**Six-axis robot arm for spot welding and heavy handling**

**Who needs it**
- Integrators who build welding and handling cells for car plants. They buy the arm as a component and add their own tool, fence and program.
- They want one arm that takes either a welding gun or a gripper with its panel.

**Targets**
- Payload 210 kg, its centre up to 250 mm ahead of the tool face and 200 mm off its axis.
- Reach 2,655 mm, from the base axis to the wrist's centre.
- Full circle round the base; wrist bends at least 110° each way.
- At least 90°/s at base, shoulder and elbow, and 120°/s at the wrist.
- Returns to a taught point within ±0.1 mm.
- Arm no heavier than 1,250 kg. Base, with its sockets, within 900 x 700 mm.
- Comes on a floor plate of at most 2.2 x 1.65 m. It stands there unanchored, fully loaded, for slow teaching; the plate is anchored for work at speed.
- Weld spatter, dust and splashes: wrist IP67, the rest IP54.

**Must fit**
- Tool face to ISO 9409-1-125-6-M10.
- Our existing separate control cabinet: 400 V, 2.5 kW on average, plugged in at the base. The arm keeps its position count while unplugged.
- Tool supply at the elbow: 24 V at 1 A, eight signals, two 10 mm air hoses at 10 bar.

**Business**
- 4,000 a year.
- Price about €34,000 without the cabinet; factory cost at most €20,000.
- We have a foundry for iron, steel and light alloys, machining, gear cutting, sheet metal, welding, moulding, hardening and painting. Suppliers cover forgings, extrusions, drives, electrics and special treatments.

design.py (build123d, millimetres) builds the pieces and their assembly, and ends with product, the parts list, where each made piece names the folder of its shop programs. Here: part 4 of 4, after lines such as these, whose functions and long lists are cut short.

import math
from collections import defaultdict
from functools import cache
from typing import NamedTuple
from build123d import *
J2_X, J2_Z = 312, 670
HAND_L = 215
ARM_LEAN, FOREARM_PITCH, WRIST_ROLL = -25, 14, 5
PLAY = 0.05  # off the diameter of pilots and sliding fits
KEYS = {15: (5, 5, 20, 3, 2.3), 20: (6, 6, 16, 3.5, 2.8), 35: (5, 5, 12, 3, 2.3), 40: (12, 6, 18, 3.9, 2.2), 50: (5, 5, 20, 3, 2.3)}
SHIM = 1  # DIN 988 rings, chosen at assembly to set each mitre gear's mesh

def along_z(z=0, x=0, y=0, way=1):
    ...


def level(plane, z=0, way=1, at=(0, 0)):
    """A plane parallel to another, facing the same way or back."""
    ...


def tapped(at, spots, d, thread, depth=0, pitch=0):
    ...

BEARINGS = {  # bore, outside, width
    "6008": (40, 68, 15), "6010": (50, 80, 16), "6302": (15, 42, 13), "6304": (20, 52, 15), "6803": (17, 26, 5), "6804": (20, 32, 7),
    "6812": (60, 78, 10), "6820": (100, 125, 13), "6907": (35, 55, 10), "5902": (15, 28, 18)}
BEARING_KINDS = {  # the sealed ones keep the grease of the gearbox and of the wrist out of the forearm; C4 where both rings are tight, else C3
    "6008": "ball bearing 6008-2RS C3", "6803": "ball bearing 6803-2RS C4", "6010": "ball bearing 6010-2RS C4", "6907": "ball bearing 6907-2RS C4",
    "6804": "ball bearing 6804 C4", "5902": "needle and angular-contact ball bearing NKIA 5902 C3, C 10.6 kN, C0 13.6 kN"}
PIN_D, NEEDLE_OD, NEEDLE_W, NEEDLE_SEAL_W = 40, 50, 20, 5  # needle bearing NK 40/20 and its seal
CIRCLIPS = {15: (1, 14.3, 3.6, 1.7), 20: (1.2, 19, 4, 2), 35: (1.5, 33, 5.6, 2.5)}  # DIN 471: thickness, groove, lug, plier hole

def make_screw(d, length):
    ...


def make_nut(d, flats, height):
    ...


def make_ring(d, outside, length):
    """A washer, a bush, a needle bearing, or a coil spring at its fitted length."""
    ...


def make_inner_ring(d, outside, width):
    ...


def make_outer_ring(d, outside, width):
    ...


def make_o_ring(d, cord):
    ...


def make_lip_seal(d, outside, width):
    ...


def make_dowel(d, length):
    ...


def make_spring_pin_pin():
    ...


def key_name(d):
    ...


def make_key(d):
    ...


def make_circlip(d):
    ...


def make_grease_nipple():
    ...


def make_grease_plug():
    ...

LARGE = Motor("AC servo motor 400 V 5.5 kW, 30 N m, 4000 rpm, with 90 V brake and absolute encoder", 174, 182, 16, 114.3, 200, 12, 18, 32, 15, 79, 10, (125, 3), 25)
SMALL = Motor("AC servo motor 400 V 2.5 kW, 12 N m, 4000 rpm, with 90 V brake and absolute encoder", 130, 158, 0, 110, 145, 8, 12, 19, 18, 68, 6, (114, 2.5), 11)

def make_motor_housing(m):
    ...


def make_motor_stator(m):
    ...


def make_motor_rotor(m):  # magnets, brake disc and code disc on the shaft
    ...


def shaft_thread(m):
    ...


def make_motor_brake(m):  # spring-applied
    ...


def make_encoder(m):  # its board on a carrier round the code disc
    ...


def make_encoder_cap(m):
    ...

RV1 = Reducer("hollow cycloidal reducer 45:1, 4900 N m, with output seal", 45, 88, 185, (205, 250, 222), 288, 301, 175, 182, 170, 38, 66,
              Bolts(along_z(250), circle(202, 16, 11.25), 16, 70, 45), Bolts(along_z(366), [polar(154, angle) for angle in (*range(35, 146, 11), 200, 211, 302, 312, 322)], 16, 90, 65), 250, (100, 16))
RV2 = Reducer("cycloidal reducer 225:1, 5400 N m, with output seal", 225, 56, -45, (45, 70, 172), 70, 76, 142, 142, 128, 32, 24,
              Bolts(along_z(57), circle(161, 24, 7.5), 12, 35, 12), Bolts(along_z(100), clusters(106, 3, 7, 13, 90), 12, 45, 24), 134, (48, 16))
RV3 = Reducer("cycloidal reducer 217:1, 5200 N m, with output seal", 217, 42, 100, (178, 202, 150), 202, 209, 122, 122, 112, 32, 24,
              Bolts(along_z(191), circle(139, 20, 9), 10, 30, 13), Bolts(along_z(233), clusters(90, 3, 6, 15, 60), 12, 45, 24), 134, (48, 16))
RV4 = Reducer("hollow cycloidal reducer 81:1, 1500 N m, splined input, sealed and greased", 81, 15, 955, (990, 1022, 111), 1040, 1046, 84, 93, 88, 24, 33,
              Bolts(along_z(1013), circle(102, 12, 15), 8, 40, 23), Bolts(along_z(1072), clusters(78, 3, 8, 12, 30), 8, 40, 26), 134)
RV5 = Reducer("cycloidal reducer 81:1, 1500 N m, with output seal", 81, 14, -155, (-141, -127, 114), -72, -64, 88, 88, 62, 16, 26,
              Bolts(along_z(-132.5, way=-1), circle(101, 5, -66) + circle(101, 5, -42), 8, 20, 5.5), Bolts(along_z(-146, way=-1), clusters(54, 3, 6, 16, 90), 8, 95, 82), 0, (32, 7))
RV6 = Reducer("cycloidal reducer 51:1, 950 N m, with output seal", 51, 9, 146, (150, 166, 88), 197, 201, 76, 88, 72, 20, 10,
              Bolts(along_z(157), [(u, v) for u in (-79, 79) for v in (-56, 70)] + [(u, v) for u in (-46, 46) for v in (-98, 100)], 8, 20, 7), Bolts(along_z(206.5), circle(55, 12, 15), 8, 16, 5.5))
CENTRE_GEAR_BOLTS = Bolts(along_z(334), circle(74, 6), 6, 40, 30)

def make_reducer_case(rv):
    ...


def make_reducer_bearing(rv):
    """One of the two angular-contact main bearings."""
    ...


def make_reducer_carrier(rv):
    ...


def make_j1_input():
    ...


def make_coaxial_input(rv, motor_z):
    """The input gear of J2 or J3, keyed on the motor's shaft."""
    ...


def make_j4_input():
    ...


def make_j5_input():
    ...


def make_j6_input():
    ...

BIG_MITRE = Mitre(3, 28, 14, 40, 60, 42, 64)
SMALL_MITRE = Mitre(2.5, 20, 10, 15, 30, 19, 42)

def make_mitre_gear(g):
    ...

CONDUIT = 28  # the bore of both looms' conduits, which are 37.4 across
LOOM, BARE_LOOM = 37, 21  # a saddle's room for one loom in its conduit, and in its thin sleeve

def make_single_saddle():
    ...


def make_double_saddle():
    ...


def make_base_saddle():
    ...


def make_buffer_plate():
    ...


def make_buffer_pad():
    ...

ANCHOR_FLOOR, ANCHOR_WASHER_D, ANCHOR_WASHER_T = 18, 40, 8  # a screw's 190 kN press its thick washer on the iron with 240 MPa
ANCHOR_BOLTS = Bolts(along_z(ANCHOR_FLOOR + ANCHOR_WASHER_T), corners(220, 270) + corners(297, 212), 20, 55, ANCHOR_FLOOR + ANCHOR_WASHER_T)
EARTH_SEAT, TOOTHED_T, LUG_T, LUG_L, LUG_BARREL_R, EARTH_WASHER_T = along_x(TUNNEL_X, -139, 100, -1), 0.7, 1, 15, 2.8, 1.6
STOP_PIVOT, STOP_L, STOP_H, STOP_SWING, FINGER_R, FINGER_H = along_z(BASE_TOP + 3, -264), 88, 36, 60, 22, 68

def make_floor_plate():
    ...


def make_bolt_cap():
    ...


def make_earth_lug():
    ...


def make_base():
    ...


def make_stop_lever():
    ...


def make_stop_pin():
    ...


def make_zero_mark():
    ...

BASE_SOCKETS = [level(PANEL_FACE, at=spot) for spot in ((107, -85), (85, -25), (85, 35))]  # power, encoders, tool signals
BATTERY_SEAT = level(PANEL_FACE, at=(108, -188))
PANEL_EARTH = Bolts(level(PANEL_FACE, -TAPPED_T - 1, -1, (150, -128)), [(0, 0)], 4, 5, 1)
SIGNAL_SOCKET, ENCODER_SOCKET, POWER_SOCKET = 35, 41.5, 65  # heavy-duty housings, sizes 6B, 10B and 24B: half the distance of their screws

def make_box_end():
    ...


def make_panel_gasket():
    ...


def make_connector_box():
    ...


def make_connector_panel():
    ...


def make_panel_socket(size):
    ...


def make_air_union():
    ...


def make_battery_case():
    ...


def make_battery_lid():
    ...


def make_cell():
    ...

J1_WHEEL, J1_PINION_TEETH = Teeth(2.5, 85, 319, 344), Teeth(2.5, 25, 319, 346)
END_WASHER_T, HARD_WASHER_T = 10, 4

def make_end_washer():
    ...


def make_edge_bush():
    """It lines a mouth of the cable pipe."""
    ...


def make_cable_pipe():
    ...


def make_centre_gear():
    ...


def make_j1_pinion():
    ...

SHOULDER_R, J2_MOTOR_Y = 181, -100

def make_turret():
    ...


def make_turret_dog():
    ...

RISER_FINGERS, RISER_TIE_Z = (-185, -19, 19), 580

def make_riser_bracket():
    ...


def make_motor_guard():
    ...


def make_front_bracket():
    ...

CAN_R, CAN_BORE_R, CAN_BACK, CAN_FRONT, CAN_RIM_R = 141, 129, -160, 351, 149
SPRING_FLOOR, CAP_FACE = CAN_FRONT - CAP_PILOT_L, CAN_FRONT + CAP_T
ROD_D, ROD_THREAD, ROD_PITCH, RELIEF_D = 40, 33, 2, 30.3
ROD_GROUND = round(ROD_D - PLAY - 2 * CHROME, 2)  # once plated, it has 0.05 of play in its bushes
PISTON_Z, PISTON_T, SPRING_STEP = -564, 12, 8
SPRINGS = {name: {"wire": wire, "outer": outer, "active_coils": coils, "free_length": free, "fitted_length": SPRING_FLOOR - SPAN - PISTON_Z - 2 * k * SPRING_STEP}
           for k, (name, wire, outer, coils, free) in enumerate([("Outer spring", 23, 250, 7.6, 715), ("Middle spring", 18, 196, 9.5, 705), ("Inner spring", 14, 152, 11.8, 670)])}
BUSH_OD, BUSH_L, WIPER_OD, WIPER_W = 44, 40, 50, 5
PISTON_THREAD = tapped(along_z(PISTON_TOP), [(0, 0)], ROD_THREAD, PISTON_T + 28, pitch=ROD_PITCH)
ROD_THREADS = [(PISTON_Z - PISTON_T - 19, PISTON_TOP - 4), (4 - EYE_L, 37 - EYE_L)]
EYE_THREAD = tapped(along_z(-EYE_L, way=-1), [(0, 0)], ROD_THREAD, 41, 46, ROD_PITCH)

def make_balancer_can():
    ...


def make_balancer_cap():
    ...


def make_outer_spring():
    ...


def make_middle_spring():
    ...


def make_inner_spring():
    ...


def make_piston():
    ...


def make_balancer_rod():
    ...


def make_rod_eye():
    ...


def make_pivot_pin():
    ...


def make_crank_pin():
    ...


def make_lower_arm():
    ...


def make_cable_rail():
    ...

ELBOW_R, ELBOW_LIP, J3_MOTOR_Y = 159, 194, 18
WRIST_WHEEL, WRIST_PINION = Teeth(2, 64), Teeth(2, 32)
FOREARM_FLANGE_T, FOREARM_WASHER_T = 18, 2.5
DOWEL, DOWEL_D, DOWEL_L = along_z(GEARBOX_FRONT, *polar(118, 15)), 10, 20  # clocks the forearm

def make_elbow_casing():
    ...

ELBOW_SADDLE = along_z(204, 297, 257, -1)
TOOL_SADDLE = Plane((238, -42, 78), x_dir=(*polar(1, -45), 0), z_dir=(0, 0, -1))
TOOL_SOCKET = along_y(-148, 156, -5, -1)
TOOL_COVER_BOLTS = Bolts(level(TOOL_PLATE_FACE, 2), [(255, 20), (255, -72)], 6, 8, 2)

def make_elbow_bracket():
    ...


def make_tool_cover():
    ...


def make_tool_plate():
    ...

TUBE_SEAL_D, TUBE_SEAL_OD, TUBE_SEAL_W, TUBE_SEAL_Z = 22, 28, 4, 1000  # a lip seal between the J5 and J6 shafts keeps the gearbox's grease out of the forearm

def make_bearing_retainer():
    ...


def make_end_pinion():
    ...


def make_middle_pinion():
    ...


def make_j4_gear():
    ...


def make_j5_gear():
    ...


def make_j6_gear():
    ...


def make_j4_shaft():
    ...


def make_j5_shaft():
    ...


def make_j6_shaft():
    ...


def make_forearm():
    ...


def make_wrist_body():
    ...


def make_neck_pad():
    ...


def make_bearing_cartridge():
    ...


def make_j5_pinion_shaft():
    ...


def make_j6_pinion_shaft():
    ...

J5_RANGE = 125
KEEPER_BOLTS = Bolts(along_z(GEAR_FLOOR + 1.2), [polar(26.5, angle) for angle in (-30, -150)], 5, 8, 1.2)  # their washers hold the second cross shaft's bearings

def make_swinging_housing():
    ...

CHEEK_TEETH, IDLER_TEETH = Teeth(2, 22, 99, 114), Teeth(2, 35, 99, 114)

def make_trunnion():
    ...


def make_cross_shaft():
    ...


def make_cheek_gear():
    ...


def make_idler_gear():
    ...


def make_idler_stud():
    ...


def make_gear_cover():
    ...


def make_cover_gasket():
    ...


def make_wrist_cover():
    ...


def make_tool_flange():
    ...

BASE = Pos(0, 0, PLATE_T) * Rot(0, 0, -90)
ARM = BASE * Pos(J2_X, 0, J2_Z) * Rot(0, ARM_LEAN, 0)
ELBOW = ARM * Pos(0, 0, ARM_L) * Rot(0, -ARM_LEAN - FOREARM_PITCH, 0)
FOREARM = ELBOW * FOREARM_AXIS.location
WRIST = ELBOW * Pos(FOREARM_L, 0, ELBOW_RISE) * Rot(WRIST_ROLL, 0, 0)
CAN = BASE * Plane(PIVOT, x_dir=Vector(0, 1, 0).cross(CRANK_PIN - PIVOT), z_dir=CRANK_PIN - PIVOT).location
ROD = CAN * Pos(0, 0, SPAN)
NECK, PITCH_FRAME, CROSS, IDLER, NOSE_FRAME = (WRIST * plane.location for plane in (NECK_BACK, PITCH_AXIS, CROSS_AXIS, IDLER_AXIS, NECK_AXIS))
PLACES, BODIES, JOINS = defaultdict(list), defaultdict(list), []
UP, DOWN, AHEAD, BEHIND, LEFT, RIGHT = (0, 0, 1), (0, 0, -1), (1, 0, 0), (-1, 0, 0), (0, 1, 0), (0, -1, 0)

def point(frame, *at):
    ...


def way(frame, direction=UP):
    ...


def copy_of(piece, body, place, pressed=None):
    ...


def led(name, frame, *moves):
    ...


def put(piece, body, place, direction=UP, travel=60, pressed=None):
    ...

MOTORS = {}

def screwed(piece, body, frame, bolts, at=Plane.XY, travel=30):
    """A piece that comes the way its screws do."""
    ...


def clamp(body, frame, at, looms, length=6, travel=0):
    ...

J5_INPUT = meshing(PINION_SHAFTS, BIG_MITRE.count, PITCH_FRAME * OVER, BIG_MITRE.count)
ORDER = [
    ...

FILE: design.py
    *clamp("elbow", ELBOW, ELBOW_SADDLE, 2), *clamp("elbow", ELBOW, TOOL_SADDLE, 2, travel=230), *screwed("Tool cover", "elbow", ELBOW, TOOL_COVER_BOLTS, travel=170),
    put("Floor plate", "base", BASE, DOWN, 100),
    *[led(copy_of(piece, "base", BASE * level(ANCHOR_BOLTS.at, z, at=spot).location), BASE, (0, 0, 70), (0, math.copysign(560, spot[1]), 0))
      for spot in ANCHOR_BOLTS.spots for piece, z in (("Washer M20", -ANCHOR_WASHER_T), ("Screw M20x55", 0))],
    put("Bolt cap", "base", BASE * level(ANCHOR_BOLTS.at, 20, at=ANCHOR_BOLTS.spots[3]).location, UP, 20, "Screw M20x55-4")]  # ribs in its skirt grip the head
JOINS += [[f"Neck pad-{k}", "Wrist body-1", "glue"] for k in (1, 2)] + [[f"Box end-{k}", "Connector box-1", "weld"] for k in (1, 2)]


# ---------------------------------------------------------------- wiring
# The amplifiers, the stop circuit and its buttons are in the controller's cabinet; the arm's cables end at the base's sockets.
#   400 V motor phases, one amplifier channel an axis, at 1.65 N m an ampere: 18 A for J1 to J3 and 7.3 A for J4 to J6 (2.5 times that for seconds), by the power socket
#   90 V brakes, 0.4 A each, from the cabinet's brake relays, by the motors' power plugs; a stop cuts phases and brakes, and the brakes close
#   5 V encoders, 0.3 A each on 0.75 mm2, which loses 0.09 V on the longest run when hot, with a sense wire and a twisted data pair to the axis card, by
#     the encoder socket. Each screen's drain wire joins the encoder's case to a pin of its own, and through that the cabinet's earth bar
#   6 V from the four cells in the base to two pins of each encoder, which keep its turn count with the controller unplugged
#   24 V, 1 A and eight signals for the tool, by the signal socket; two air lines of 10 bar
# J1 twists the 0.5 m that lies on its axis by 370 degrees a metre. Power and brakes therefore run as fine-stranded single wires, loose in their
# sleeves, which bear over 1,000, and no jacketed cable is thicker than 5 mm, which bears 400.


def end(frame, at, out, by, **more):
    return {"by": by, "at": point(frame, *at), "out": way(frame, out), **more}


def behind(socket, frame, at, panel, pins, amps):
    """The back of a panel socket's insert."""
    place = frame * at.location
    return end(place, (0, 0, -16), DOWN, f"heavy-duty {pins}", on=panel, drawn=socket, row=way(place, AHEAD), amps=amps, fitted_in_place=True, keyed="coding pins")


def under(saddle_copy, side=0, size=LOOM):
    piece, k = saddle_copy.split("-")
    place = PLACES[piece][int(k) - 1]
    return {"by": saddle_copy, "at": point(place, side * size / 2, 0, size / 2), "along": way(place, LEFT)}


def tied(bracket, at, along):
    return {"tie": bracket, "at": point(BASE, *at), "along": way(BASE, along)}


def fork(frame, at, along, **more):
    return {"at": point(frame, *at), "along": way(frame, along), **more}


def via(frame, *points):
    return [point(frame, *at) for at in points]


def sleeved(*stations):
    return {"via": list(stations), "cover": f"grey conduit {CONDUIT}"}


def wrapped(*stations):
    return {"via": list(stations), "cover": "sleeve"}


def braided(*stations):
    return {"via": list(stations), "cover": "braid"}


ANGLED_PLUGS = {"J1": (BASE, UP, UP), "J2": (BASE, BEHIND, BEHIND), "J4": (ELBOW, AHEAD, UP), "J5": (ELBOW, AHEAD, DOWN), "J6": (ELBOW, AHEAD, (1, 0, -1))}  # power, encoder


def motor_ends():
    for joint, m in MOTORS.items():
        label = f"marked {joint}, and cut to reach only this motor"
        frame, *exits = ANGLED_PLUGS.get(joint, [None])
        power, signal = [{"exit": way(frame, direction)} for direction in exits] or ({}, {})
        yield f"{joint} power", end(m["place"] * m["size"].power.location, (0, 0, 0), UP, "M23 6", on=m["housing"], keyed=label, **power)
        yield f"{joint} encoder", end(m["place"] * m["size"].signal.location, (0, 0, 0), UP, "M12 8", on=m["cap"], keyed=label, **signal)


def thin_cable(build, start, finish, cores):
    return {"kind": f"{build} screened torsion robot cable", "d": 5, "from": start, "to": finish, "cores": cores}


M23_PINS = (1, 2, 6, 3, 4, 5)  # U, V, W, earth and the brake pair: contact 3 of the six-pole M23 power plug is its earth, and is bonded to the shell


def motor_wires():
    for k, (joint, m) in enumerate(sorted(MOTORS.items())):
        size, amps = ("4 mm2", 18) if m["size"] is LARGE else ("1 mm2", 7.3)
        nets = [(f"{joint} U", f"{size} brown", amps), (f"{joint} V", f"{size} black", amps), (f"{joint} W", f"{size} grey", amps), ("PE", f"{size} green-yellow", 0),
                (f"{joint} BK+", "AWG22 red", 0.4), (f"{joint} BK-", "AWG22 blue", 0.4)]
        for n, (pin, (net, wire, load)) in enumerate(zip(M23_PINS, nets), 1):
            yield [net, f"power.{k * len(nets) + n}", f"{joint} power.{pin}", f"{wire} PTFE flex 600 V", load]


def battery_wires():
    for pin, (net, splice, colour) in enumerate((("+6V", "plus", "red"), ("0VB", "minus", "black")), 1):
        for finish in (f"cells.{pin}", *(f"{joint} encoder.{4 + pin}" for joint in MOTORS)):
            yield [net, f"{splice}.1", finish, f"AWG24 {colour} PTFE flex 600 V", 0.01]


def encoder_cables():
    for k, joint in enumerate(sorted(MOTORS)):
        nets = [("+5V", 1, "red 0.75 mm2", 0.3), ("0V", 2, "black 0.75 mm2", 0.3), (f"{joint} RQ", 3, "white 0.14 mm2", 0.02), (f"{joint} XRQ", 4, "green 0.14 mm2", 0.02),
                (f"{joint} SENSE", 7, "violet 0.14 mm2", 0.001), ("SHIELD", 8, "grey 0.14 mm2", 0)]
        yield thin_cable("2x0.75 + 4x0.14 thin-wall", "encoders", f"{joint} encoder", [[net, str(k * len(nets) + n), str(pin), core, load] for n, (net, pin, core, load) in enumerate(nets, 1)])


def tool_cables():
    for k, nets in enumerate((["+24V", "+24V", "0V", "0V"], *([f"R{side}{n}" for n in range(1, 5)] for side in "IO"))):
        yield thin_cable("4x0.25", "in", "out", [[net, str(pin), str(pin), colour, 0.2 if k else 0.5] for pin, (net, colour) in enumerate(zip(nets, ("red", "white", "black", "green")), 4 * k + 1)])


MOTOR_LOOM = {
    "name": "Motor loom", "after": "@box",
    "ends": {
        "power": behind("Power socket-1", BASE, BASE_SOCKETS[0], "Connector panel-1", 38, 40),
        "encoders": behind("Encoder socket-1", BASE, BASE_SOCKETS[1], "Connector panel-1", 42, 10),
        "panel earth": end(BASE * PANEL_EARTH.at.location, (0, 0, -1), BEHIND, "ring M4", on="Screw M4x5-1", row=way(BASE, AHEAD)),
        "frame earth": end(PLACES["Earth lug"][0], (0, LUG_L, LUG_BARREL_R), LEFT, "ring M6", on="Screw M6x12-7", drawn="Earth lug-1", row=way(BASE, BEHIND)),
        "cells": end(BASE * BATTERY_SEAT.location, (0, 39, -45), LEFT, "lead", on="Battery case-1", row=way(BASE, UP), pitch=4),
        "plus": fork(BASE, (-330, -85, 128), AHEAD, by="splice"),
        "minus": fork(BASE, (-290, -78, 122), AHEAD, by="splice"),
        **dict(motor_ends())},
    "holds": {
        "base": under("Base saddle-1", -1, BARE_LOOM),
        "riser": tied("Riser bracket-1", (RISER_FINGERS[1], -25, RISER_TIE_Z), UP),
        "return": tied("Riser bracket-1", (RISER_FINGERS[0], -24, RISER_TIE_Z), DOWN),
        "deck": under("Single saddle-1"), "foot": under("Single saddle-5"), "middle": under("Double saddle-1", 1), "head": under("Double saddle-2", 1),
        "elbow": under("Double saddle-3", -1), "casing": under("Double saddle-4", -1)},
    "runs": [
        braided("power", 285, "base"), braided("encoders", 275, "base"), ["cells", 100, "plus", 42, "minus", 160, "base"],
        ["panel earth", 165, *via(BASE, (-412, -128, 100), (-378, -108, 80)), "power"], ["frame earth", 135, *via(BASE, (-364, -112, 100), (-345, -100, 104)), "power"],
        {"via": ["base", 975, *via(BASE, (-50, -55, 52), (55, -65, 80), (-17, -8, 200), (-17, -8, 370)), "riser"], "cover": "grey sleeve"},
        sleeved("riser", 300, *via(BASE, (-102, -26, 668)), "return", 580, *via(BASE, (-165, -28, 470), (-122, 30, 420), (-104, 120, 406), (-60, 220, 368)), "deck"),
        sleeved("deck", 850, *via(BASE, (70, 428, 360), (190, 435, 450), (275, 400, 620)), *via(ARM, (40, 385, 150)), "foot", 364, "middle", 238, "head"),
        sleeved("head", 730, *via(ELBOW, (20, 430, -38), (118, 500, 100), (225, 420, 175)), "elbow", 360, *via(ELBOW, (280, 134, 132), (270, 22, 56)), "casing"),
        wrapped("riser", 390, *via(BASE, (-40, -50, 700), (-110, -105, 730), (-160, -130, 690)), "J1 power"),
        braided("riser", 320, *via(BASE, (-30, -55, 705), (-75, -105, 735), (-105, -130, 710)), "J1 encoder"),
        wrapped("riser", 520, *via(BASE, (10, -55, 690), (90, -125, 660), (150, -215, 570), (230, -250, 535)), "J2 power"),
        braided("riser", 550, *via(BASE, (10, -65, 705), (90, -145, 680), (150, -250, 610), (240, -308, 585)), "J2 encoder"),
        wrapped("casing", 505, *via(ELBOW, (165, -70, 30), (140, -75, -130), (85, -105, -215), (25, -130, -220)), "J3 power"),
        braided("casing", 470, *via(ELBOW, (150, -85, 45), (110, -110, -60), (85, -165, -150), (30, -192, -150)), "J3 encoder"),
        wrapped("elbow", 400, *via(ELBOW, (275, 175, 178), (262, 152, 235), (215, 160, 288), (120, 172, 293)), "J4 power"),
        braided("elbow", 510, *via(ELBOW, (280, 170, 172), (272, 150, 240), (215, 158, 310), (90, 156, 345), (0, 152, 368)), "J4 encoder"),
        wrapped("casing", 415, *via(ELBOW, (165, -105, 58), (122, -150, 100), (125, -175, 200), (110, -182, 275)), "J5 power"),
        braided("casing", 440, *via(ELBOW, (160, -100, 60), (105, -135, 105), (60, -150, 195), (-10, -152, 222)), "J5 encoder"),
        wrapped("casing", 315, *via(ELBOW, (165, -112, 54), (120, -160, 85), (100, -182, 145)), "J6 power"),
        braided("casing", 305, *via(ELBOW, (155, -98, 58), (95, -132, 96), (45, -150, 98)), "J6 encoder")],
    "wires": [["PE", "power.37", "panel earth.1", "4 mm2 green-yellow flex"], ["PE", "power.38", "frame earth.1", "4 mm2 green-yellow flex"], *motor_wires(), *battery_wires()],
    "cables": list(encoder_cables())}
TOOL_LOOM = {
    "name": "Tool loom", "after": "@box",
    "ends": {
        "in": behind("Signal socket-2", BASE, BASE_SOCKETS[2], "Connector panel-1", 24, 10), "out": behind("Signal socket-1", ELBOW, TOOL_SOCKET, "Tool plate-1", 24, 10),
        **{f"air {k}": end(place, (0, 0, -22), DOWN, "fitting", on=f"Air union-{k}") for k, place in enumerate(PLACES["Air union"], 1)}},
    "holds": {
        "base": under("Base saddle-1", 1, BARE_LOOM),
        "riser": tied("Riser bracket-1", (RISER_FINGERS[2], -23, RISER_TIE_Z), UP),
        "guard": tied("Motor guard-1", (J2_X + 130, -120, J2_Z - 104), DOWN),
        "front": under("Single saddle-2"), "hub": under("Single saddle-3"), "foot": under("Single saddle-4"), "middle": under("Double saddle-1", -1), "head": under("Double saddle-2", -1),
        "elbow": under("Double saddle-3", 1), "casing": under("Double saddle-4", 1)},
    "runs": [
        ["in", 275, "base"], ["air 3", 280, "base"], ["air 4", 280, "base"],
        {"via": ["base", 950, *via(BASE, (-40, 50, 50), (60, 60, 80), (17, 8, 200), (17, 5, 370)), "riser"], "cover": "grey sleeve"},
        sleeved("riser", 745, *via(BASE, (60, -60, 690), (130, -112, 738), (213, -124, 787), (326, -128, 799), (405, -128, 748), (436, -128, 665)), "guard"),
        sleeved("guard", 405, *via(BASE, (440, -112, 482), (424, -39, 398)), "front"),
        sleeved("front", 690, *via(BASE, (470, 250, 420), (540, 330, 500), (517, 375, 600), (440, 378, 705)), "hub", 287, "foot", 252, "middle", 238, "head"),
        sleeved("head", 790, *via(ELBOW, (56, 450, -38), (152, 530, 100), (262, 440, 175)), "elbow", 388, *via(ELBOW, (310, 134, 132), (298, 10, 56)), "casing"),
        ["casing", 295, *via(ELBOW, (195, -82, 48), (155, -45, 36), (150, -15, 12), (156, -60, -5)), "out"],
        ["casing", 340, *via(ELBOW, (200, -90, 20), (180, -30, -40), (155, -55, -98)), "air 1"],
        ["casing", 325, *via(ELBOW, (215, -100, 20), (215, -35, -40), (195, -55, -98)), "air 2"]],
    "cables": [*tool_cables(), {"kind": "black PU hose 10x6.5", "d": 10, "from": "air 3", "to": "air 1"}, {"kind": "black PU hose 10x6.5", "d": 10, "from": "air 4", "to": "air 2"}]}
HARNESSES = [MOTOR_LOOM, TOOL_LOOM]

# ---------------------------------------------------------------- pieces
YELLOW, GREY, BLACK = "#f5cf1b paint", "#4b4b4a paint", "#17181a paint"
IRON, GEAR_STEEL, SHEET_STEEL = "ductile iron", "case-hardening steel 16MnCr5", "steel DC01"
MADE = {
    (IRON, GREY): ["Base"],
    ("alloy steel 42CrMo4", GREY): ["Stop lever"],
    ("cast steel", YELLOW): ["Turret dog"],
    (IRON, YELLOW): ["Turret", "Lower arm", "Balancer can", "Balancer cap", "Elbow casing", "Wrist body", "Swinging housing"],
    (IRON, "cast iron"): ["Piston"],
    ("aluminium A356", YELLOW): ["Forearm", "Wrist cover"],  # the forearm's casting goes out to be solution-treated and aged (T6)
    ("alloy steel 42CrMo4", "blackened steel"): ["Rod eye", "Stop pin", "End washer", *SPRINGS],
    (GEAR_STEEL, "blackened steel"): ["Pivot pin", "Crank pin"],
    (GEAR_STEEL, "steel"): ["Centre gear", "J1 pinion", "End pinion", "Middle pinion", "J4 gear", "J5 gear", "J6 gear", "Cheek gear", "Idler gear"],
    ("steel C45", "steel"): ["Cable pipe", "Balancer rod", "J4 shaft", "J5 shaft", "J5 pinion shaft", "Bearing cartridge", "Trunnion", "Idler stud"],
    ("alloy steel 42CrMo4", "steel"): ["J6 shaft", "J6 pinion shaft", "Cross shaft"],
    ("steel C45", "blackened steel"): ["Tool flange"],
    ("mild steel S235", "#5d5659 paint"): ["Floor plate"],
    (SHEET_STEEL, GREY): ["Connector box", "Box end", "Connector panel"],
    (SHEET_STEEL, "zinc steel"): ["Zero mark", "Buffer plate", "Bearing retainer"],
    (SHEET_STEEL, YELLOW): ["Riser bracket", "Motor guard", "Front bracket", "Cable rail", "Elbow bracket", "Tool plate", "Tool cover", "Single saddle", "Double saddle", "Base saddle", "Gear cover"],
    ("rubber NBR", "black rubber"): ["Buffer pad", "Neck pad", "Cover gasket", "Panel gasket"]}
REDUCERS = {"J1": RV1, "J2": RV2, "J3": RV3, "J4": RV4, "J5": RV5, "J6": RV6}
INPUT_SHARES = {"J1": 0.05, "J2": 0.025, "J3": 0.04, "J4": 0.05, "J5": 0.08, "J6": 0.01}  # of each reducer's mass


def bought(name, finish, material, grams, threads=()):
    return {"bought": name, "finish": finish, "material": material, "grams": round(grams, 1), **({"threads": list(threads)} if threads else {})}


def male(d, pitch, z0, z1):
    return {"male": True, "d": d, "pitch": pitch, "from": [0, 0, z0], "to": [0, 0, z1]}


def list_of_pieces():
    pieces = {name: {"folder": name.lower().replace(" ", "_"), "material": material, "finish": finish} for (material, finish), names in MADE.items() for name in names}
    pieces["Balancer rod"]["threads"] = [male(ROD_THREAD, ROD_PITCH, *span) for span in ROD_THREADS]
    pieces["Piston"]["threads"], pieces["Rod eye"]["threads"] = PISTON_THREAD.threads(), EYE_THREAD.threads()
    for size, m in (("Large", LARGE), ("Small", SMALL)):
        for part, finish, material, share in (("housing", BLACK, "steel", 0.25), ("stator", "copper", "copper", 0.38), ("rotor", "steel", "steel", 0.22), ("brake", "zinc steel", "steel", 0.13),
                                              ("encoder", "green plastic", "FR4", 0.005), ("cap", "#c8202f plastic", "PBT-GF30", 0.015)):
            pieces[f"{size} motor {part}"] = bought(m.name, finish, material, 1000 * m.kg * share, shaft_thread(m).threads() * (part == "rotor"))
    for joint, rv in REDUCERS.items():
        threads = {"carrier": rv.carrier_bolts.tapped().threads() * (rv is not RV5), "input": CENTRE_GEAR_BOLTS.tapped().threads() * (rv is RV1)}
        for part, finish, share in (("case", BLACK, 0.35), ("carrier", "blackened steel", 0.59 - INPUT_SHARES[joint]), ("input", "steel", INPUT_SHARES[joint]), ("main bearing", "ground steel", 0.03)):
            pieces[f"{joint} reducer {part}"] = bought(rv.name, finish, "steel", 1000 * rv.kg * share, threads.get(part))
    for number, (d, outside, width) in BEARINGS.items():
        for side, share in (("inner", 0.25), ("outer", 0.75)):
            pieces[f"Bearing {number} {side} ring"] = bought(BEARING_KINDS.get(number, f"ball bearing {number} C3") + f", {d} x {outside} x {width}", "ground steel", "bearing steel", (outside ** 2 - d ** 2) * width * 0.0038 * share)
    for name in PLACES:
        if name.startswith("Screw"):
            pieces[name] = {"bought": "ISO4762 " + name.split()[1], "finish": "blackened steel"}
        if name.startswith("O-ring"):
            pieces[name] = {"bought": "ORING " + name.split()[1], "material": "rubber NBR"}
    return pieces | {
        **{key_name(d): bought(f"parallel key DIN6885 A {w} x {h} x {length}, steel C45", "steel", "steel C45", 0.0072 * w * h * length) for d, (w, h, length, *_) in KEYS.items()},
        **{f"Circlip {d}": bought(f"shaft circlip DIN 471 {d} x {t}, groove {groove} x {t + 0.1}", "blackened steel", "spring steel", 0.015 * d * t * lug) | {"flexible": True} for d, (t, groove, lug, _) in CIRCLIPS.items()},
        "Shim 15": bought("shim ring DIN 988 15 x 21 x 1", "steel", "steel", 1.3),
        "Shim 40": bought("shim ring DIN 988 40 x 50 x 1", "steel", "steel", 5.5),
        "Dowel pin": {"bought": f"ISO2338 {DOWEL_D}x{DOWEL_L}"},
        "Spring pin": bought("slotted spring pin ISO 8752 6 x 40, heavy duty, 26.04 kN", "blackened steel", "spring steel", 5.3),
        "Edge bush": bought("push-in edge bush for a 90 bore, polyamide", "black plastic", "PA6", 28),
        "Washer M5": bought("large or penny washer ISO7093 M5, 15 x 1.2, zinc steel", "zinc steel", "steel", 1.4),
        "Washer M8": bought("thick hardened washer DIN 6340, 8.4 x 23 x 4, 350 HV", "blackened steel", "steel", 11),
        "Washer M12": bought("hardened plain washer, 13 x 24 x 2.5, 300 HV", "blackened steel", "steel", 6.3),
        "Washer M20": bought("thick hardened washer DIN 7349, 21 x 40 x 8, 300 HV", "blackened steel", "steel", 57),
        "Washer M6": bought("plain washer ISO 7089 M6, 6.4 x 12 x 1.6, zinc steel", "zinc steel", "steel", 1),
        "Toothed washer M6": bought("serrated lock washer DIN 6798 A, 6.4 x 11 x 0.7, zinc steel", "zinc steel", "steel", 0.4),
        "Earth lug": bought("crimp ring terminal DIN 46234 6-6, for M6 and 4 mm2, tinned copper", "nickel", "copper", 1.7),
        "Lock nut M33": bought("thin hexagon nut DIN 936 M33 x 2", "zinc steel", "steel", 165, tapped(along_z(16.5), [(0, 0)], ROD_THREAD, 16.5, pitch=ROD_PITCH).threads()),
        "Needle bearing": bought("needle bearing NK 40/20, 40 x 50 x 20, C0 56 kN", "ground steel", "bearing steel", 83),
        "Rod bush": bought("wrapped composite bush ISO 3547 40 x 44 x 40 with grease pockets, for a 44 H7 seat", "bronze", "steel", 78),
        "Rod wiper": bought("metal-cased rod wiper seal 40 x 50 x 5, nbr", "black rubber", "rubber NBR", 14),
        "Lip seal 100x120": bought("rotary shaft seal 100 x 120 x 12, type A, nbr", "black rubber", "rubber NBR", 90),
        "Lip seal 60x78": bought("rotary shaft seal 60 x 78 x 9, type A, nbr", "black rubber", "rubber NBR", 35),
        "Lip seal 40x50": bought("rotary shaft seal 40 x 50 x 5, type A, nbr", "black rubber", "rubber NBR", 12),
        "Lip seal 22x28": bought("rotary shaft seal 22 x 28 x 4, single lip, nbr", "black rubber", "rubber NBR", 2),
        "Large mitre gear": bought("hardened mitre bevel gear, module 3, 28 teeth, lapped, bore 40 N6 with keyway 12 x 2.2", "steel", "steel", 450),
        "Small mitre gear": bought("hardened mitre bevel gear, module 2.5, 20 teeth, lapped, bore 15 N6 with keyway 5", "steel", "steel", 150),
        "Grease nipple": bought("straight cone-head lubricating nipple M10x1", "zinc steel", "steel", 6.1, [male(10, 1, -5.5, 0)]),
        "Grease plug": bought("taper screw plug DIN906 M12x1.5, steel, hexagon socket 6", "blackened steel", "steel", 6.9, [male(12, 1.5, -10, 0)]),
        "Power socket": bought("heavy-duty panel socket, size 24B, IP65 with flange gasket, modular insert of 36 pins and earth, 500 V, 40 A on those of J1 to J3", "grey paint", "aluminium A380", 300),
        "Encoder socket": bought("heavy-duty panel socket, size 10B, IP65 with flange gasket, 42 pins, 250 V 10 A", "grey paint", "aluminium A380", 190),
        "Signal socket": bought("heavy-duty panel socket, size 6B, IP65 with flange gasket, 24 pins, 250 V 10 A", "grey paint", "aluminium A380", 150),
        "Air union": bought("push-in bulkhead union for 10 mm hose, M20x1, 10 bar", "nickel", "brass", 55, [male(20, 1, -22, 0)]),
        "Union nut": bought("the bulkhead union's nut, M20x1", "nickel", "brass", 8, tapped(along_z(5), [(0, 0)], 20, 5, pitch=1).threads()),
        "Battery case": bought("panel battery case 4 x D with lid, gaskets, leads and a 1 A resettable fuse, 6 V", "black plastic", "ABS", 110),
        "Battery lid": bought("lid of the battery case, with spring contacts", "black plastic", "ABS", 45),
        "D cell": bought("alkaline cell LR20, 1.5 V", "zinc steel", "steel", 140),
        "Bolt cap": bought("push-on cap for an M20 socket screw", "#f0b400 plastic", "HDPE", 12)}


def hinge(name, on, moves, frame, direction=UP, at=(0, 0, 0), travel=None):
    return {"name": name, "type": "hinge", "on": on, "moves": moves, "at": point(frame, *at), "axis": way(frame, direction), **({"range": travel} if travel else {})}


def spinning(body, on, frame, z):
    return hinge(body, on, body, frame, UP, (0, 0, z))


def couple(follows, drive, ratio, *between, **more):
    return {"follows": follows, "drive": drive, "ratio": ratio, "between": list(between), **more}


def drive(joint, torque, ratio, efficiency, speed, **more):
    """The motors give three times their rated torque for seconds; the reducers bear two and a half."""
    rated = round(torque * ratio * efficiency, -1)
    return {"joint": joint, "by": [MOTORS[joint]["stator"], MOTORS[joint]["rotor"]], "rated": rated, "peak": 2.5 * rated, "speed": speed, "brake": True, **more}


def copies(name, shape):
    return [place * shape for place in PLACES[name]]


if __name__ == "__main__":
    assembly = Compound(children=[
        *copies("Base", make_base()),  # Base
        *copies("Cable pipe", make_cable_pipe()),  # Cable pipe
        *copies("Stop lever", make_stop_lever()),  # Stop lever
        *copies("Stop pin", make_stop_pin()),  # Stop pin
        *copies("J1 reducer case", make_reducer_case(RV1)),  # J1 reducer case
        *copies("J1 reducer carrier", make_reducer_carrier(RV1)),  # J1 reducer carrier
        *copies("J1 reducer input", make_j1_input()),  # J1 reducer input
        *copies("J1 reducer main bearing", make_reducer_bearing(RV1)),  # J1 reducer main bearing
        *copies("Centre gear", make_centre_gear()),  # Centre gear
        *copies("Bearing 6820 inner ring", make_inner_ring(*BEARINGS["6820"])),  # Bearing 6820 inner ring
        *copies("Bearing 6820 outer ring", make_outer_ring(*BEARINGS["6820"])),  # Bearing 6820 outer ring
        *copies("Turret", make_turret()),  # Turret
        *copies("Turret dog", make_turret_dog()),  # Turret dog
        *copies("Lip seal 100x120", make_lip_seal(100, 120, 12)),  # Lip seal 100x120
        *copies("Edge bush", make_edge_bush()),  # Edge bush
        *copies("Grease nipple", make_grease_nipple()),  # Grease nipple
        *copies("Grease plug", make_grease_plug()),  # Grease plug
        *copies("Zero mark", make_zero_mark()),  # Zero mark
        *copies("Riser bracket", make_riser_bracket()),  # Riser bracket
        *copies("Motor guard", make_motor_guard()),  # Motor guard
        *copies("Front bracket", make_front_bracket()),  # Front bracket
        *copies("Buffer plate", make_buffer_plate()),  # Buffer plate
        *copies("Buffer pad", make_buffer_pad()),  # Buffer pad
        *copies("Needle bearing", make_ring(PIN_D + PLAY, NEEDLE_OD, NEEDLE_W)),  # Needle bearing
        *copies("Lip seal 40x50", make_lip_seal(PIN_D, NEEDLE_OD, NEEDLE_SEAL_W)),  # Lip seal 40x50
        *copies("J2 reducer case", make_reducer_case(RV2)),  # J2 reducer case
        *copies("J2 reducer carrier", make_reducer_carrier(RV2)),  # J2 reducer carrier
        *copies("J2 reducer input", make_coaxial_input(RV2, J2_MOTOR_Y)),  # J2 reducer input
        *copies("J2 reducer main bearing", make_reducer_bearing(RV2)),  # J2 reducer main bearing
        *copies("Lower arm", make_lower_arm()),  # Lower arm
        *copies("Cable rail", make_cable_rail()),  # Cable rail
        *copies("Large motor housing", make_motor_housing(LARGE)),  # Large motor housing
        *copies("Large motor stator", make_motor_stator(LARGE)),  # Large motor stator
        *copies("Large motor brake", make_motor_brake(LARGE)),  # Large motor brake
        *copies("Large motor encoder", make_encoder(LARGE)),  # Large motor encoder
        *copies("Large motor cap", make_encoder_cap(LARGE)),  # Large motor cap
        *copies("Large motor rotor", make_motor_rotor(LARGE)),  # Large motor rotor
        *copies("Balancer rod", make_balancer_rod()),  # Balancer rod
        *copies("Piston", make_piston()),  # Piston
        *copies("Lock nut M33", make_nut(ROD_THREAD, 50, 16.5)),  # Lock nut M33
        *copies("Outer spring", make_outer_spring()),  # Outer spring
        *copies("Middle spring", make_middle_spring()),  # Middle spring
        *copies("Inner spring", make_inner_spring()),  # Inner spring
        *copies("Balancer cap", make_balancer_cap()),  # Balancer cap
        *copies("Rod bush", make_ring(ROD_D, BUSH_OD, BUSH_L)),  # Rod bush
        *copies("Rod wiper", make_lip_seal(ROD_GROUND, WIPER_OD, WIPER_W)),  # Rod wiper
        *copies("Balancer can", make_balancer_can()),  # Balancer can
        *copies("Rod eye", make_rod_eye()),  # Rod eye
        *copies("Spring pin", make_spring_pin_pin()),  # Spring pin
        *copies("Pivot pin", make_pivot_pin()),  # Pivot pin

        *copies("Crank pin", make_crank_pin()),  # Crank pin
        *copies("J1 pinion", make_j1_pinion()),  # J1 pinion
        *copies("End washer", make_end_washer()),  # End washer
        *copies("Elbow casing", make_elbow_casing()),  # Elbow casing
        *copies("J3 reducer case", make_reducer_case(RV3)),  # J3 reducer case
        *copies("J3 reducer carrier", make_reducer_carrier(RV3)),  # J3 reducer carrier
        *copies("J3 reducer input", make_coaxial_input(RV3, J3_MOTOR_Y)),  # J3 reducer input
        *copies("J3 reducer main bearing", make_reducer_bearing(RV3)),  # J3 reducer main bearing
        *copies("Bearing 6804 inner ring", make_inner_ring(*BEARINGS["6804"])),  # Bearing 6804 inner ring
        *copies("Bearing 6804 outer ring", make_outer_ring(*BEARINGS["6804"])),  # Bearing 6804 outer ring
        *copies("Forearm", make_forearm()),  # Forearm
        *copies("Dowel pin", make_dowel(DOWEL_D, DOWEL_L)),  # Dowel pin
        *copies("Washer M12", make_ring(13, 24, FOREARM_WASHER_T)),  # Washer M12
        *copies("Bearing retainer", make_bearing_retainer()),  # Bearing retainer
        *copies("Bearing 6010 inner ring", make_inner_ring(*BEARINGS["6010"])),  # Bearing 6010 inner ring
        *copies("Bearing 6010 outer ring", make_outer_ring(*BEARINGS["6010"])),  # Bearing 6010 outer ring
        *copies("J4 shaft", make_j4_shaft()),  # J4 shaft
        *copies("Key 5x5x20", make_key(15)),  # Key 5x5x20
        *copies("J4 gear", make_j4_gear()),  # J4 gear
        *copies("J4 reducer case", make_reducer_case(RV4)),  # J4 reducer case
        *copies("J4 reducer carrier", make_reducer_carrier(RV4)),  # J4 reducer carrier
        *copies("J4 reducer input", make_j4_input()),  # J4 reducer input
        *copies("J4 reducer main bearing", make_reducer_bearing(RV4)),  # J4 reducer main bearing
        *copies("Bearing 6907 inner ring", make_inner_ring(*BEARINGS["6907"])),  # Bearing 6907 inner ring
        *copies("Bearing 6907 outer ring", make_outer_ring(*BEARINGS["6907"])),  # Bearing 6907 outer ring
        *copies("J5 shaft", make_j5_shaft()),  # J5 shaft
        *copies("Key 5x5x12", make_key(35)),  # Key 5x5x12
        *copies("J5 gear", make_j5_gear()),  # J5 gear
        *copies("Circlip 35", make_circlip(35)),  # Circlip 35
        *copies("Lip seal 22x28", make_lip_seal(TUBE_SEAL_D, TUBE_SEAL_OD, TUBE_SEAL_W)),  # Lip seal 22x28
        *copies("J6 shaft", make_j6_shaft()),  # J6 shaft
        *copies("Key 6x6x16", make_key(20)),  # Key 6x6x16
        *copies("J6 gear", make_j6_gear()),  # J6 gear
        *copies("Small motor housing", make_motor_housing(SMALL)),  # Small motor housing
        *copies("Small motor stator", make_motor_stator(SMALL)),  # Small motor stator
        *copies("Small motor brake", make_motor_brake(SMALL)),  # Small motor brake
        *copies("Small motor encoder", make_encoder(SMALL)),  # Small motor encoder
        *copies("Small motor cap", make_encoder_cap(SMALL)),  # Small motor cap
        *copies("Small motor rotor", make_motor_rotor(SMALL)),  # Small motor rotor
        *copies("End pinion", make_end_pinion()),  # End pinion
        *copies("Washer M8", make_ring(8.4, 23, HARD_WASHER_T)),  # Washer M8
        *copies("Middle pinion", make_middle_pinion()),  # Middle pinion
        *copies("Bearing cartridge", make_bearing_cartridge()),  # Bearing cartridge
        *copies("Bearing 6008 inner ring", make_inner_ring(*BEARINGS["6008"])),  # Bearing 6008 inner ring
        *copies("Bearing 6008 outer ring", make_outer_ring(*BEARINGS["6008"])),  # Bearing 6008 outer ring
        *copies("J5 pinion shaft", make_j5_pinion_shaft()),  # J5 pinion shaft
        *copies("Large mitre gear", make_mitre_gear(BIG_MITRE)),  # Large mitre gear
        *copies("Bearing 5902 inner ring", make_inner_ring(*BEARINGS["5902"])),  # Bearing 5902 inner ring
        *copies("Bearing 5902 outer ring", make_outer_ring(*BEARINGS["5902"])),  # Bearing 5902 outer ring
        *copies("J6 pinion shaft", make_j6_pinion_shaft()),  # J6 pinion shaft
        *copies("Bearing 6803 inner ring", make_inner_ring(*BEARINGS["6803"])),  # Bearing 6803 inner ring
        *copies("Bearing 6803 outer ring", make_outer_ring(*BEARINGS["6803"])),  # Bearing 6803 outer ring
        *copies("Key 12x6x18", make_key(40)),  # Key 12x6x18
        *copies("Shim 15", make_ring(15.1, 21, SHIM)),  # Shim 15
        *copies("Shim 40", make_ring(40.1, 50, SHIM)),  # Shim 40
        *copies("Small mitre gear", make_mitre_gear(SMALL_MITRE)),  # Small mitre gear
        *copies("Wrist body", make_wrist_body()),  # Wrist body
        *copies("Bearing 6812 inner ring", make_inner_ring(*BEARINGS["6812"])),  # Bearing 6812 inner ring
        *copies("Bearing 6812 outer ring", make_outer_ring(*BEARINGS["6812"])),  # Bearing 6812 outer ring
        *copies("Lip seal 60x78", make_lip_seal(60, 78, 9)),  # Lip seal 60x78
        *copies("Neck pad", make_neck_pad()),  # Neck pad
        *copies("Swinging housing", make_swinging_housing()),  # Swinging housing
        *copies("J5 reducer case", make_reducer_case(RV5)),  # J5 reducer case
        *copies("J5 reducer carrier", make_reducer_carrier(RV5)),  # J5 reducer carrier
        *copies("J5 reducer input", make_j5_input()),  # J5 reducer input
        *copies("J5 reducer main bearing", make_reducer_bearing(RV5)),  # J5 reducer main bearing
        *copies("Wrist cover", make_wrist_cover()),  # Wrist cover
        *copies("Trunnion", make_trunnion()),  # Trunnion
        *copies("Bearing 6302 inner ring", make_inner_ring(*BEARINGS["6302"])),  # Bearing 6302 inner ring
        *copies("Bearing 6302 outer ring", make_outer_ring(*BEARINGS["6302"])),  # Bearing 6302 outer ring
        *copies("Cross shaft", make_cross_shaft()),  # Cross shaft
        *copies("Cheek gear", make_cheek_gear()),  # Cheek gear
        *copies("Circlip 15", make_circlip(15)),  # Circlip 15
        *copies("Washer M5", make_ring(5.3, 15, KEEPER_BOLTS.grip)),  # Washer M5
        *copies("Idler stud", make_idler_stud()),  # Idler stud
        *copies("Idler gear", make_idler_gear()),  # Idler gear
        *copies("Bearing 6304 inner ring", make_inner_ring(*BEARINGS["6304"])),  # Bearing 6304 inner ring
        *copies("Bearing 6304 outer ring", make_outer_ring(*BEARINGS["6304"])),  # Bearing 6304 outer ring
        *copies("Circlip 20", make_circlip(20)),  # Circlip 20
        *copies("Cover gasket", make_cover_gasket()),  # Cover gasket
        *copies("Gear cover", make_gear_cover()),  # Gear cover
        *copies("J6 reducer case", make_reducer_case(RV6)),  # J6 reducer case
        *copies("J6 reducer carrier", make_reducer_carrier(RV6)),  # J6 reducer carrier
        *copies("J6 reducer input", make_j6_input()),  # J6 reducer input
        *copies("J6 reducer main bearing", make_reducer_bearing(RV6)),  # J6 reducer main bearing
        *copies("Tool flange", make_tool_flange()),  # Tool flange
        *copies("Elbow bracket", make_elbow_bracket()),  # Elbow bracket
        *copies("Tool plate", make_tool_plate()),  # Tool plate
        *copies("Tool cover", make_tool_cover()),  # Tool cover
        *copies("Signal socket", make_panel_socket(SIGNAL_SOCKET)),  # Signal socket
        *copies("Air union", make_air_union()),  # Air union
        *copies("Union nut", make_nut(20, 24, 5)),  # Union nut
        *copies("Connector box", make_connector_box()),  # Connector box
        *copies("Box end", make_box_end()),  # Box end
        *copies("Toothed washer M6", make_ring(6.4, 11, TOOTHED_T)),  # Toothed washer M6
        *copies("Earth lug", make_earth_lug()),  # Earth lug
        *copies("Washer M6", make_ring(6.4, 12, EARTH_WASHER_T)),  # Washer M6
        *copies("Panel gasket", make_panel_gasket()),  # Panel gasket
        *copies("Connector panel", make_connector_panel()),  # Connector panel
        *copies("Power socket", make_panel_socket(POWER_SOCKET)),  # Power socket
        *copies("Encoder socket", make_panel_socket(ENCODER_SOCKET)),  # Encoder socket
        *copies("Battery case", make_battery_case()),  # Battery case
        *copies("D cell", make_cell()),  # D cell
        *copies("Battery lid", make_battery_lid()),  # Battery lid
        *copies("Base saddle", make_base_saddle()),  # Base saddle
        *copies("Double saddle", make_double_saddle()),  # Double saddle
        *copies("Single saddle", make_single_saddle()),  # Single saddle
        *copies("Floor plate", make_floor_plate()),  # Floor plate
        *copies("Washer M20", make_ring(21, ANCHOR_WASHER_D, ANCHOR_WASHER_T)),  # Washer M20
        *copies("Bolt cap", make_bolt_cap()),  # Bolt cap
        *copies("O-ring 62x2", make_o_ring(62, 2)),  # O-ring 62x2
        *copies("O-ring 104x2", make_o_ring(104, 2)),  # O-ring 104x2
        *copies("O-ring 114x2.5", make_o_ring(114, 2.5)),  # O-ring 114x2.5
        *copies("O-ring 125x3", make_o_ring(125, 3)),  # O-ring 125x3
        *copies("O-ring 134x3", make_o_ring(134, 3)),  # O-ring 134x3
        *copies("O-ring 155x2", make_o_ring(155, 2)),  # O-ring 155x2
        *copies("O-ring 171x2", make_o_ring(171, 2)),  # O-ring 171x2
        *copies("O-ring 179x2", make_o_ring(179, 2)),  # O-ring 179x2
        *copies("O-ring 181x2", make_o_ring(181, 2)),  # O-ring 181x2
        *copies("O-ring 206x3", make_o_ring(206, 3)),  # O-ring 206x3
        *copies("O-ring 247x3", make_o_ring(247, 3)),  # O-ring 247x3
        *copies("O-ring 250x3", make_o_ring(250, 3)),  # O-ring 250x3
        *copies("O-ring 287x3", make_o_ring(287, 3)),  # O-ring 287x3
        *copies("O-ring 353x3", make_o_ring(353, 3)),  # O-ring 353x3
        *copies("Screw M4x5", make_screw(4, 5)),  # Screw M4x5
        *copies("Screw M4x6", make_screw(4, 6)),  # Screw M4x6
        *copies("Screw M4x8", make_screw(4, 8)),  # Screw M4x8
        *copies("Screw M4x10", make_screw(4, 10)),  # Screw M4x10
        *copies("Screw M4x12", make_screw(4, 12)),  # Screw M4x12
        *copies("Screw M5x8", make_screw(5, 8)),  # Screw M5x8
        *copies("Screw M5x12", make_screw(5, 12)),  # Screw M5x12
        *copies("Screw M5x16", make_screw(5, 16)),  # Screw M5x16
        *copies("Screw M6x8", make_screw(6, 8)),  # Screw M6x8
        *copies("Screw M6x12", make_screw(6, 12)),  # Screw M6x12
        *copies("Screw M6x16", make_screw(6, 16)),  # Screw M6x16
        *copies("Screw M6x20", make_screw(6, 20)),  # Screw M6x20
        *copies("Screw M6x40", make_screw(6, 40)),  # Screw M6x40
        *copies("Screw M8x12", make_screw(8, 12)),  # Screw M8x12
        *copies("Screw M8x16", make_screw(8, 16)),  # Screw M8x16
        *copies("Screw M8x20", make_screw(8, 20)),  # Screw M8x20
        *copies("Screw M8x30", make_screw(8, 30)),  # Screw M8x30
        *copies("Screw M8x40", make_screw(8, 40)),  # Screw M8x40
        *copies("Screw M8x95", make_screw(8, 95)),  # Screw M8x95
        *copies("Screw M10x30", make_screw(10, 30)),  # Screw M10x30
        *copies("Screw M12x35", make_screw(12, 35)),  # Screw M12x35
        *copies("Screw M12x45", make_screw(12, 45)),  # Screw M12x45
        *copies("Screw M16x45", make_screw(16, 45)),  # Screw M16x45
        *copies("Screw M16x70", make_screw(16, 70)),  # Screw M16x70
        *copies("Screw M16x90", make_screw(16, 90)),  # Screw M16x90
        *copies("Screw M20x55", make_screw(20, 55)),  # Screw M20x55
    ])

    J1_STAGE, WRIST_STAGE, ELBOW_BEND = J1_WHEEL.count / J1_PINION_TEETH.count, WRIST_WHEEL.count / WRIST_PINION.count, ARM_LEAN + FOREARM_PITCH
    product = {
        "name": "Six-axis industrial robot arm, 210 kg",
        "yearly": 4000,
        "pieces": list_of_pieces(),
        "bodies": dict(BODIES),
        "joins": JOINS,
        "joints": [
            # The controller ends every range. Buffers back it up at both ends of J2, J3 and J5, and the swinging stop on J1
            hinge("J1", "base", "turret", BASE, UP, (0, 0, RV1.flange[1]), [-185, 185]),
            hinge("J2", "turret", "arm", ARM, LEFT, travel=[-60 - ARM_LEAN, 76 - ARM_LEAN]),
            hinge("J3", "arm", "elbow", ELBOW, RIGHT, (0, 150, 0), [-79 - ELBOW_BEND, 180 - ELBOW_BEND]),
            hinge("J4", "elbow", "wrist", FOREARM, UP, (0, 0, 1000), [-360 - WRIST_ROLL, 360 - WRIST_ROLL]),
            hinge("J5", "wrist", "hand", WRIST, RIGHT, travel=[-J5_RANGE, J5_RANGE]),
            hinge("J6", "hand", "flange", NOSE_FRAME, UP, (0, 0, 175), [-360, 360]),
            hinge("balancer", "turret", "can", CAN, LEFT),
            hinge("swinging stop", "base", "stop lever", BASE * STOP_PIVOT.location, UP, (0, 0, STOP_H / 2), [-STOP_SWING, STOP_SWING]),
            {"name": "balancer rod", "type": "slide", "on": "can", "moves": "rod", "at": point(CAN, 0, 0, CAN_FRONT), "axis": way(CAN), "range": [-25, 165]},
            spinning("J1 input", "turret", BASE, 300),
            spinning("J4 shaft", "elbow", FOREARM, 250), spinning("J5 shaft", "elbow", FOREARM, 205), spinning("J6 shaft", "elbow", FOREARM, 155),
            spinning("J5 input", "wrist", J5_INPUT, 100), spinning("first cross shaft", "hand", PITCH_FRAME, 60), spinning("idler", "hand", IDLER, 106),
            spinning("second cross shaft", "hand", CROSS, 60), spinning("J6 input", "hand", NOSE_FRAME, 170),
            *[spinning(f"{joint} rotor", m["body"], m["place"], 60) for joint, m in sorted(MOTORS.items())]],
        "stops": [{"joint": "swinging stop", "at": side * STOP_SWING, "between": ["Stop lever-1", f"Buffer pad-{k}"]} for k, side in ((1, -1), (2, 1))],
        "followers": [{"joint": "swinging stop", "between": ["Stop lever-1", "Turret dog-1"], "pushed": True}],
        "loops": [{"between": ["rod", "arm"], "at": point(ROD, 0, 0, 0), "axis": way(ROD, LEFT)}],
        "couples": [
            couple("J1 input", "J1", -RV1.ratio, "J1 reducer input-1", "J1 reducer carrier-1", unit=True),
            couple("J1 rotor", "J1 input", -J1_STAGE, "J1 pinion-1", "Centre gear-1"),
            couple("J2 rotor", "J2", -RV2.ratio, "J2 reducer input-1", "J2 reducer carrier-1", unit=True),
            couple("J3 rotor", "J3", -RV3.ratio, "J3 reducer input-1", "J3 reducer carrier-1", unit=True),
            couple("J4 shaft", "J4", RV4.ratio, "J4 reducer input-1", "J4 reducer carrier-1", unit=True),
            couple("J4 rotor", "J4 shaft", WRIST_STAGE, "End pinion-1", "J4 gear-1"),
            couple("J5 input", "J5", -RV5.ratio, "J5 reducer input-1", "J5 reducer case-1", unit=True),
            # The J5 shaft also turns once with each turn of J4, and the J6 shaft with J4 and J5; a couple has one driver
            couple("J5 shaft", "J5 input", 1, "Large mitre gear-1", "Large mitre gear-2"),
            couple("J5 rotor", "J5 shaft", WRIST_STAGE, "Middle pinion-1", "J5 gear-1"),
            couple("J6 input", "J6", RV6.ratio, "J6 reducer input-1", "J6 reducer carrier-1", unit=True),
            couple("second cross shaft", "J6 input", -1, "Small mitre gear-3", "Small mitre gear-4"),
            couple("idler", "second cross shaft", -CHEEK_TEETH.count / IDLER_TEETH.count, "Idler gear-1", "Cheek gear-2"),
            couple("first cross shaft", "idler", -IDLER_TEETH.count / CHEEK_TEETH.count, "Cheek gear-1", "Idler gear-1"),
            couple("J6 shaft", "first cross shaft", 1, "Small mitre gear-1", "Small mitre gear-2"),
            couple("J6 rotor", "J6 shaft", WRIST_STAGE, "End pinion-2", "J6 gear-1")],
        "springs": [{"copy": f"{name}-1", "from": ["can", point(CAN, 0, 0, SPRING_FLOOR - k * SPRING_STEP)], "to": ["rod", point(ROD, 0, 0, PISTON_Z + k * SPRING_STEP)]} for k, name in enumerate(SPRINGS)],
        "drives": [
            drive("J1", 30, RV1.ratio * J1_STAGE, 0.8, 120), drive("J2", 30, RV2.ratio, 0.8, 105), drive("J3", 30, RV3.ratio, 0.8, 110), drive("J4", 12, RV4.ratio * WRIST_STAGE, 0.75, 140),
            drive("J5", 12, RV5.ratio * WRIST_STAGE, 0.75, 140, **{"with": "J4"}), drive("J6", 12, RV6.ratio * WRIST_STAGE, 0.7, 220, **{"with": "J5"})],  # J6's turns with J4 too
        "tools": [{"on": "Tool flange-1", "at": point(WRIST, HAND_L, 0, 0), "payload_kg": 210}],
        "harnesses": HARNESSES,
        "order": ORDER,  # it stands free on its plate; for work at speed the plate is anchored through its four plain holes
        "show": [
            {"move": {"J1": -50, "J2": 35, "J3": -5, "J4": -5, "J5": -64}, "seconds": 1.2},
            {"move": {"J2": 70, "J3": 6, "J5": -40, "J6": 90}, "seconds": 1},
            {"move": {"J2": 25, "J3": 11, "J5": -90}, "seconds": 1},
            {"move": {"J1": 70, "J2": 45, "J3": 36, "J4": 85, "J5": 50, "J6": -90}, "seconds": 1.8},
            {"move": {"J1": 0, "J2": 0, "J3": 0, "J4": 0, "J5": 0, "J6": 0}, "seconds": 1.4}],
        "spec": {"grams": 1090000 + 910000, "volts": 400, "watts": 2500, "mates": [["Tool flange-1", "PCD 125"]]},
    }
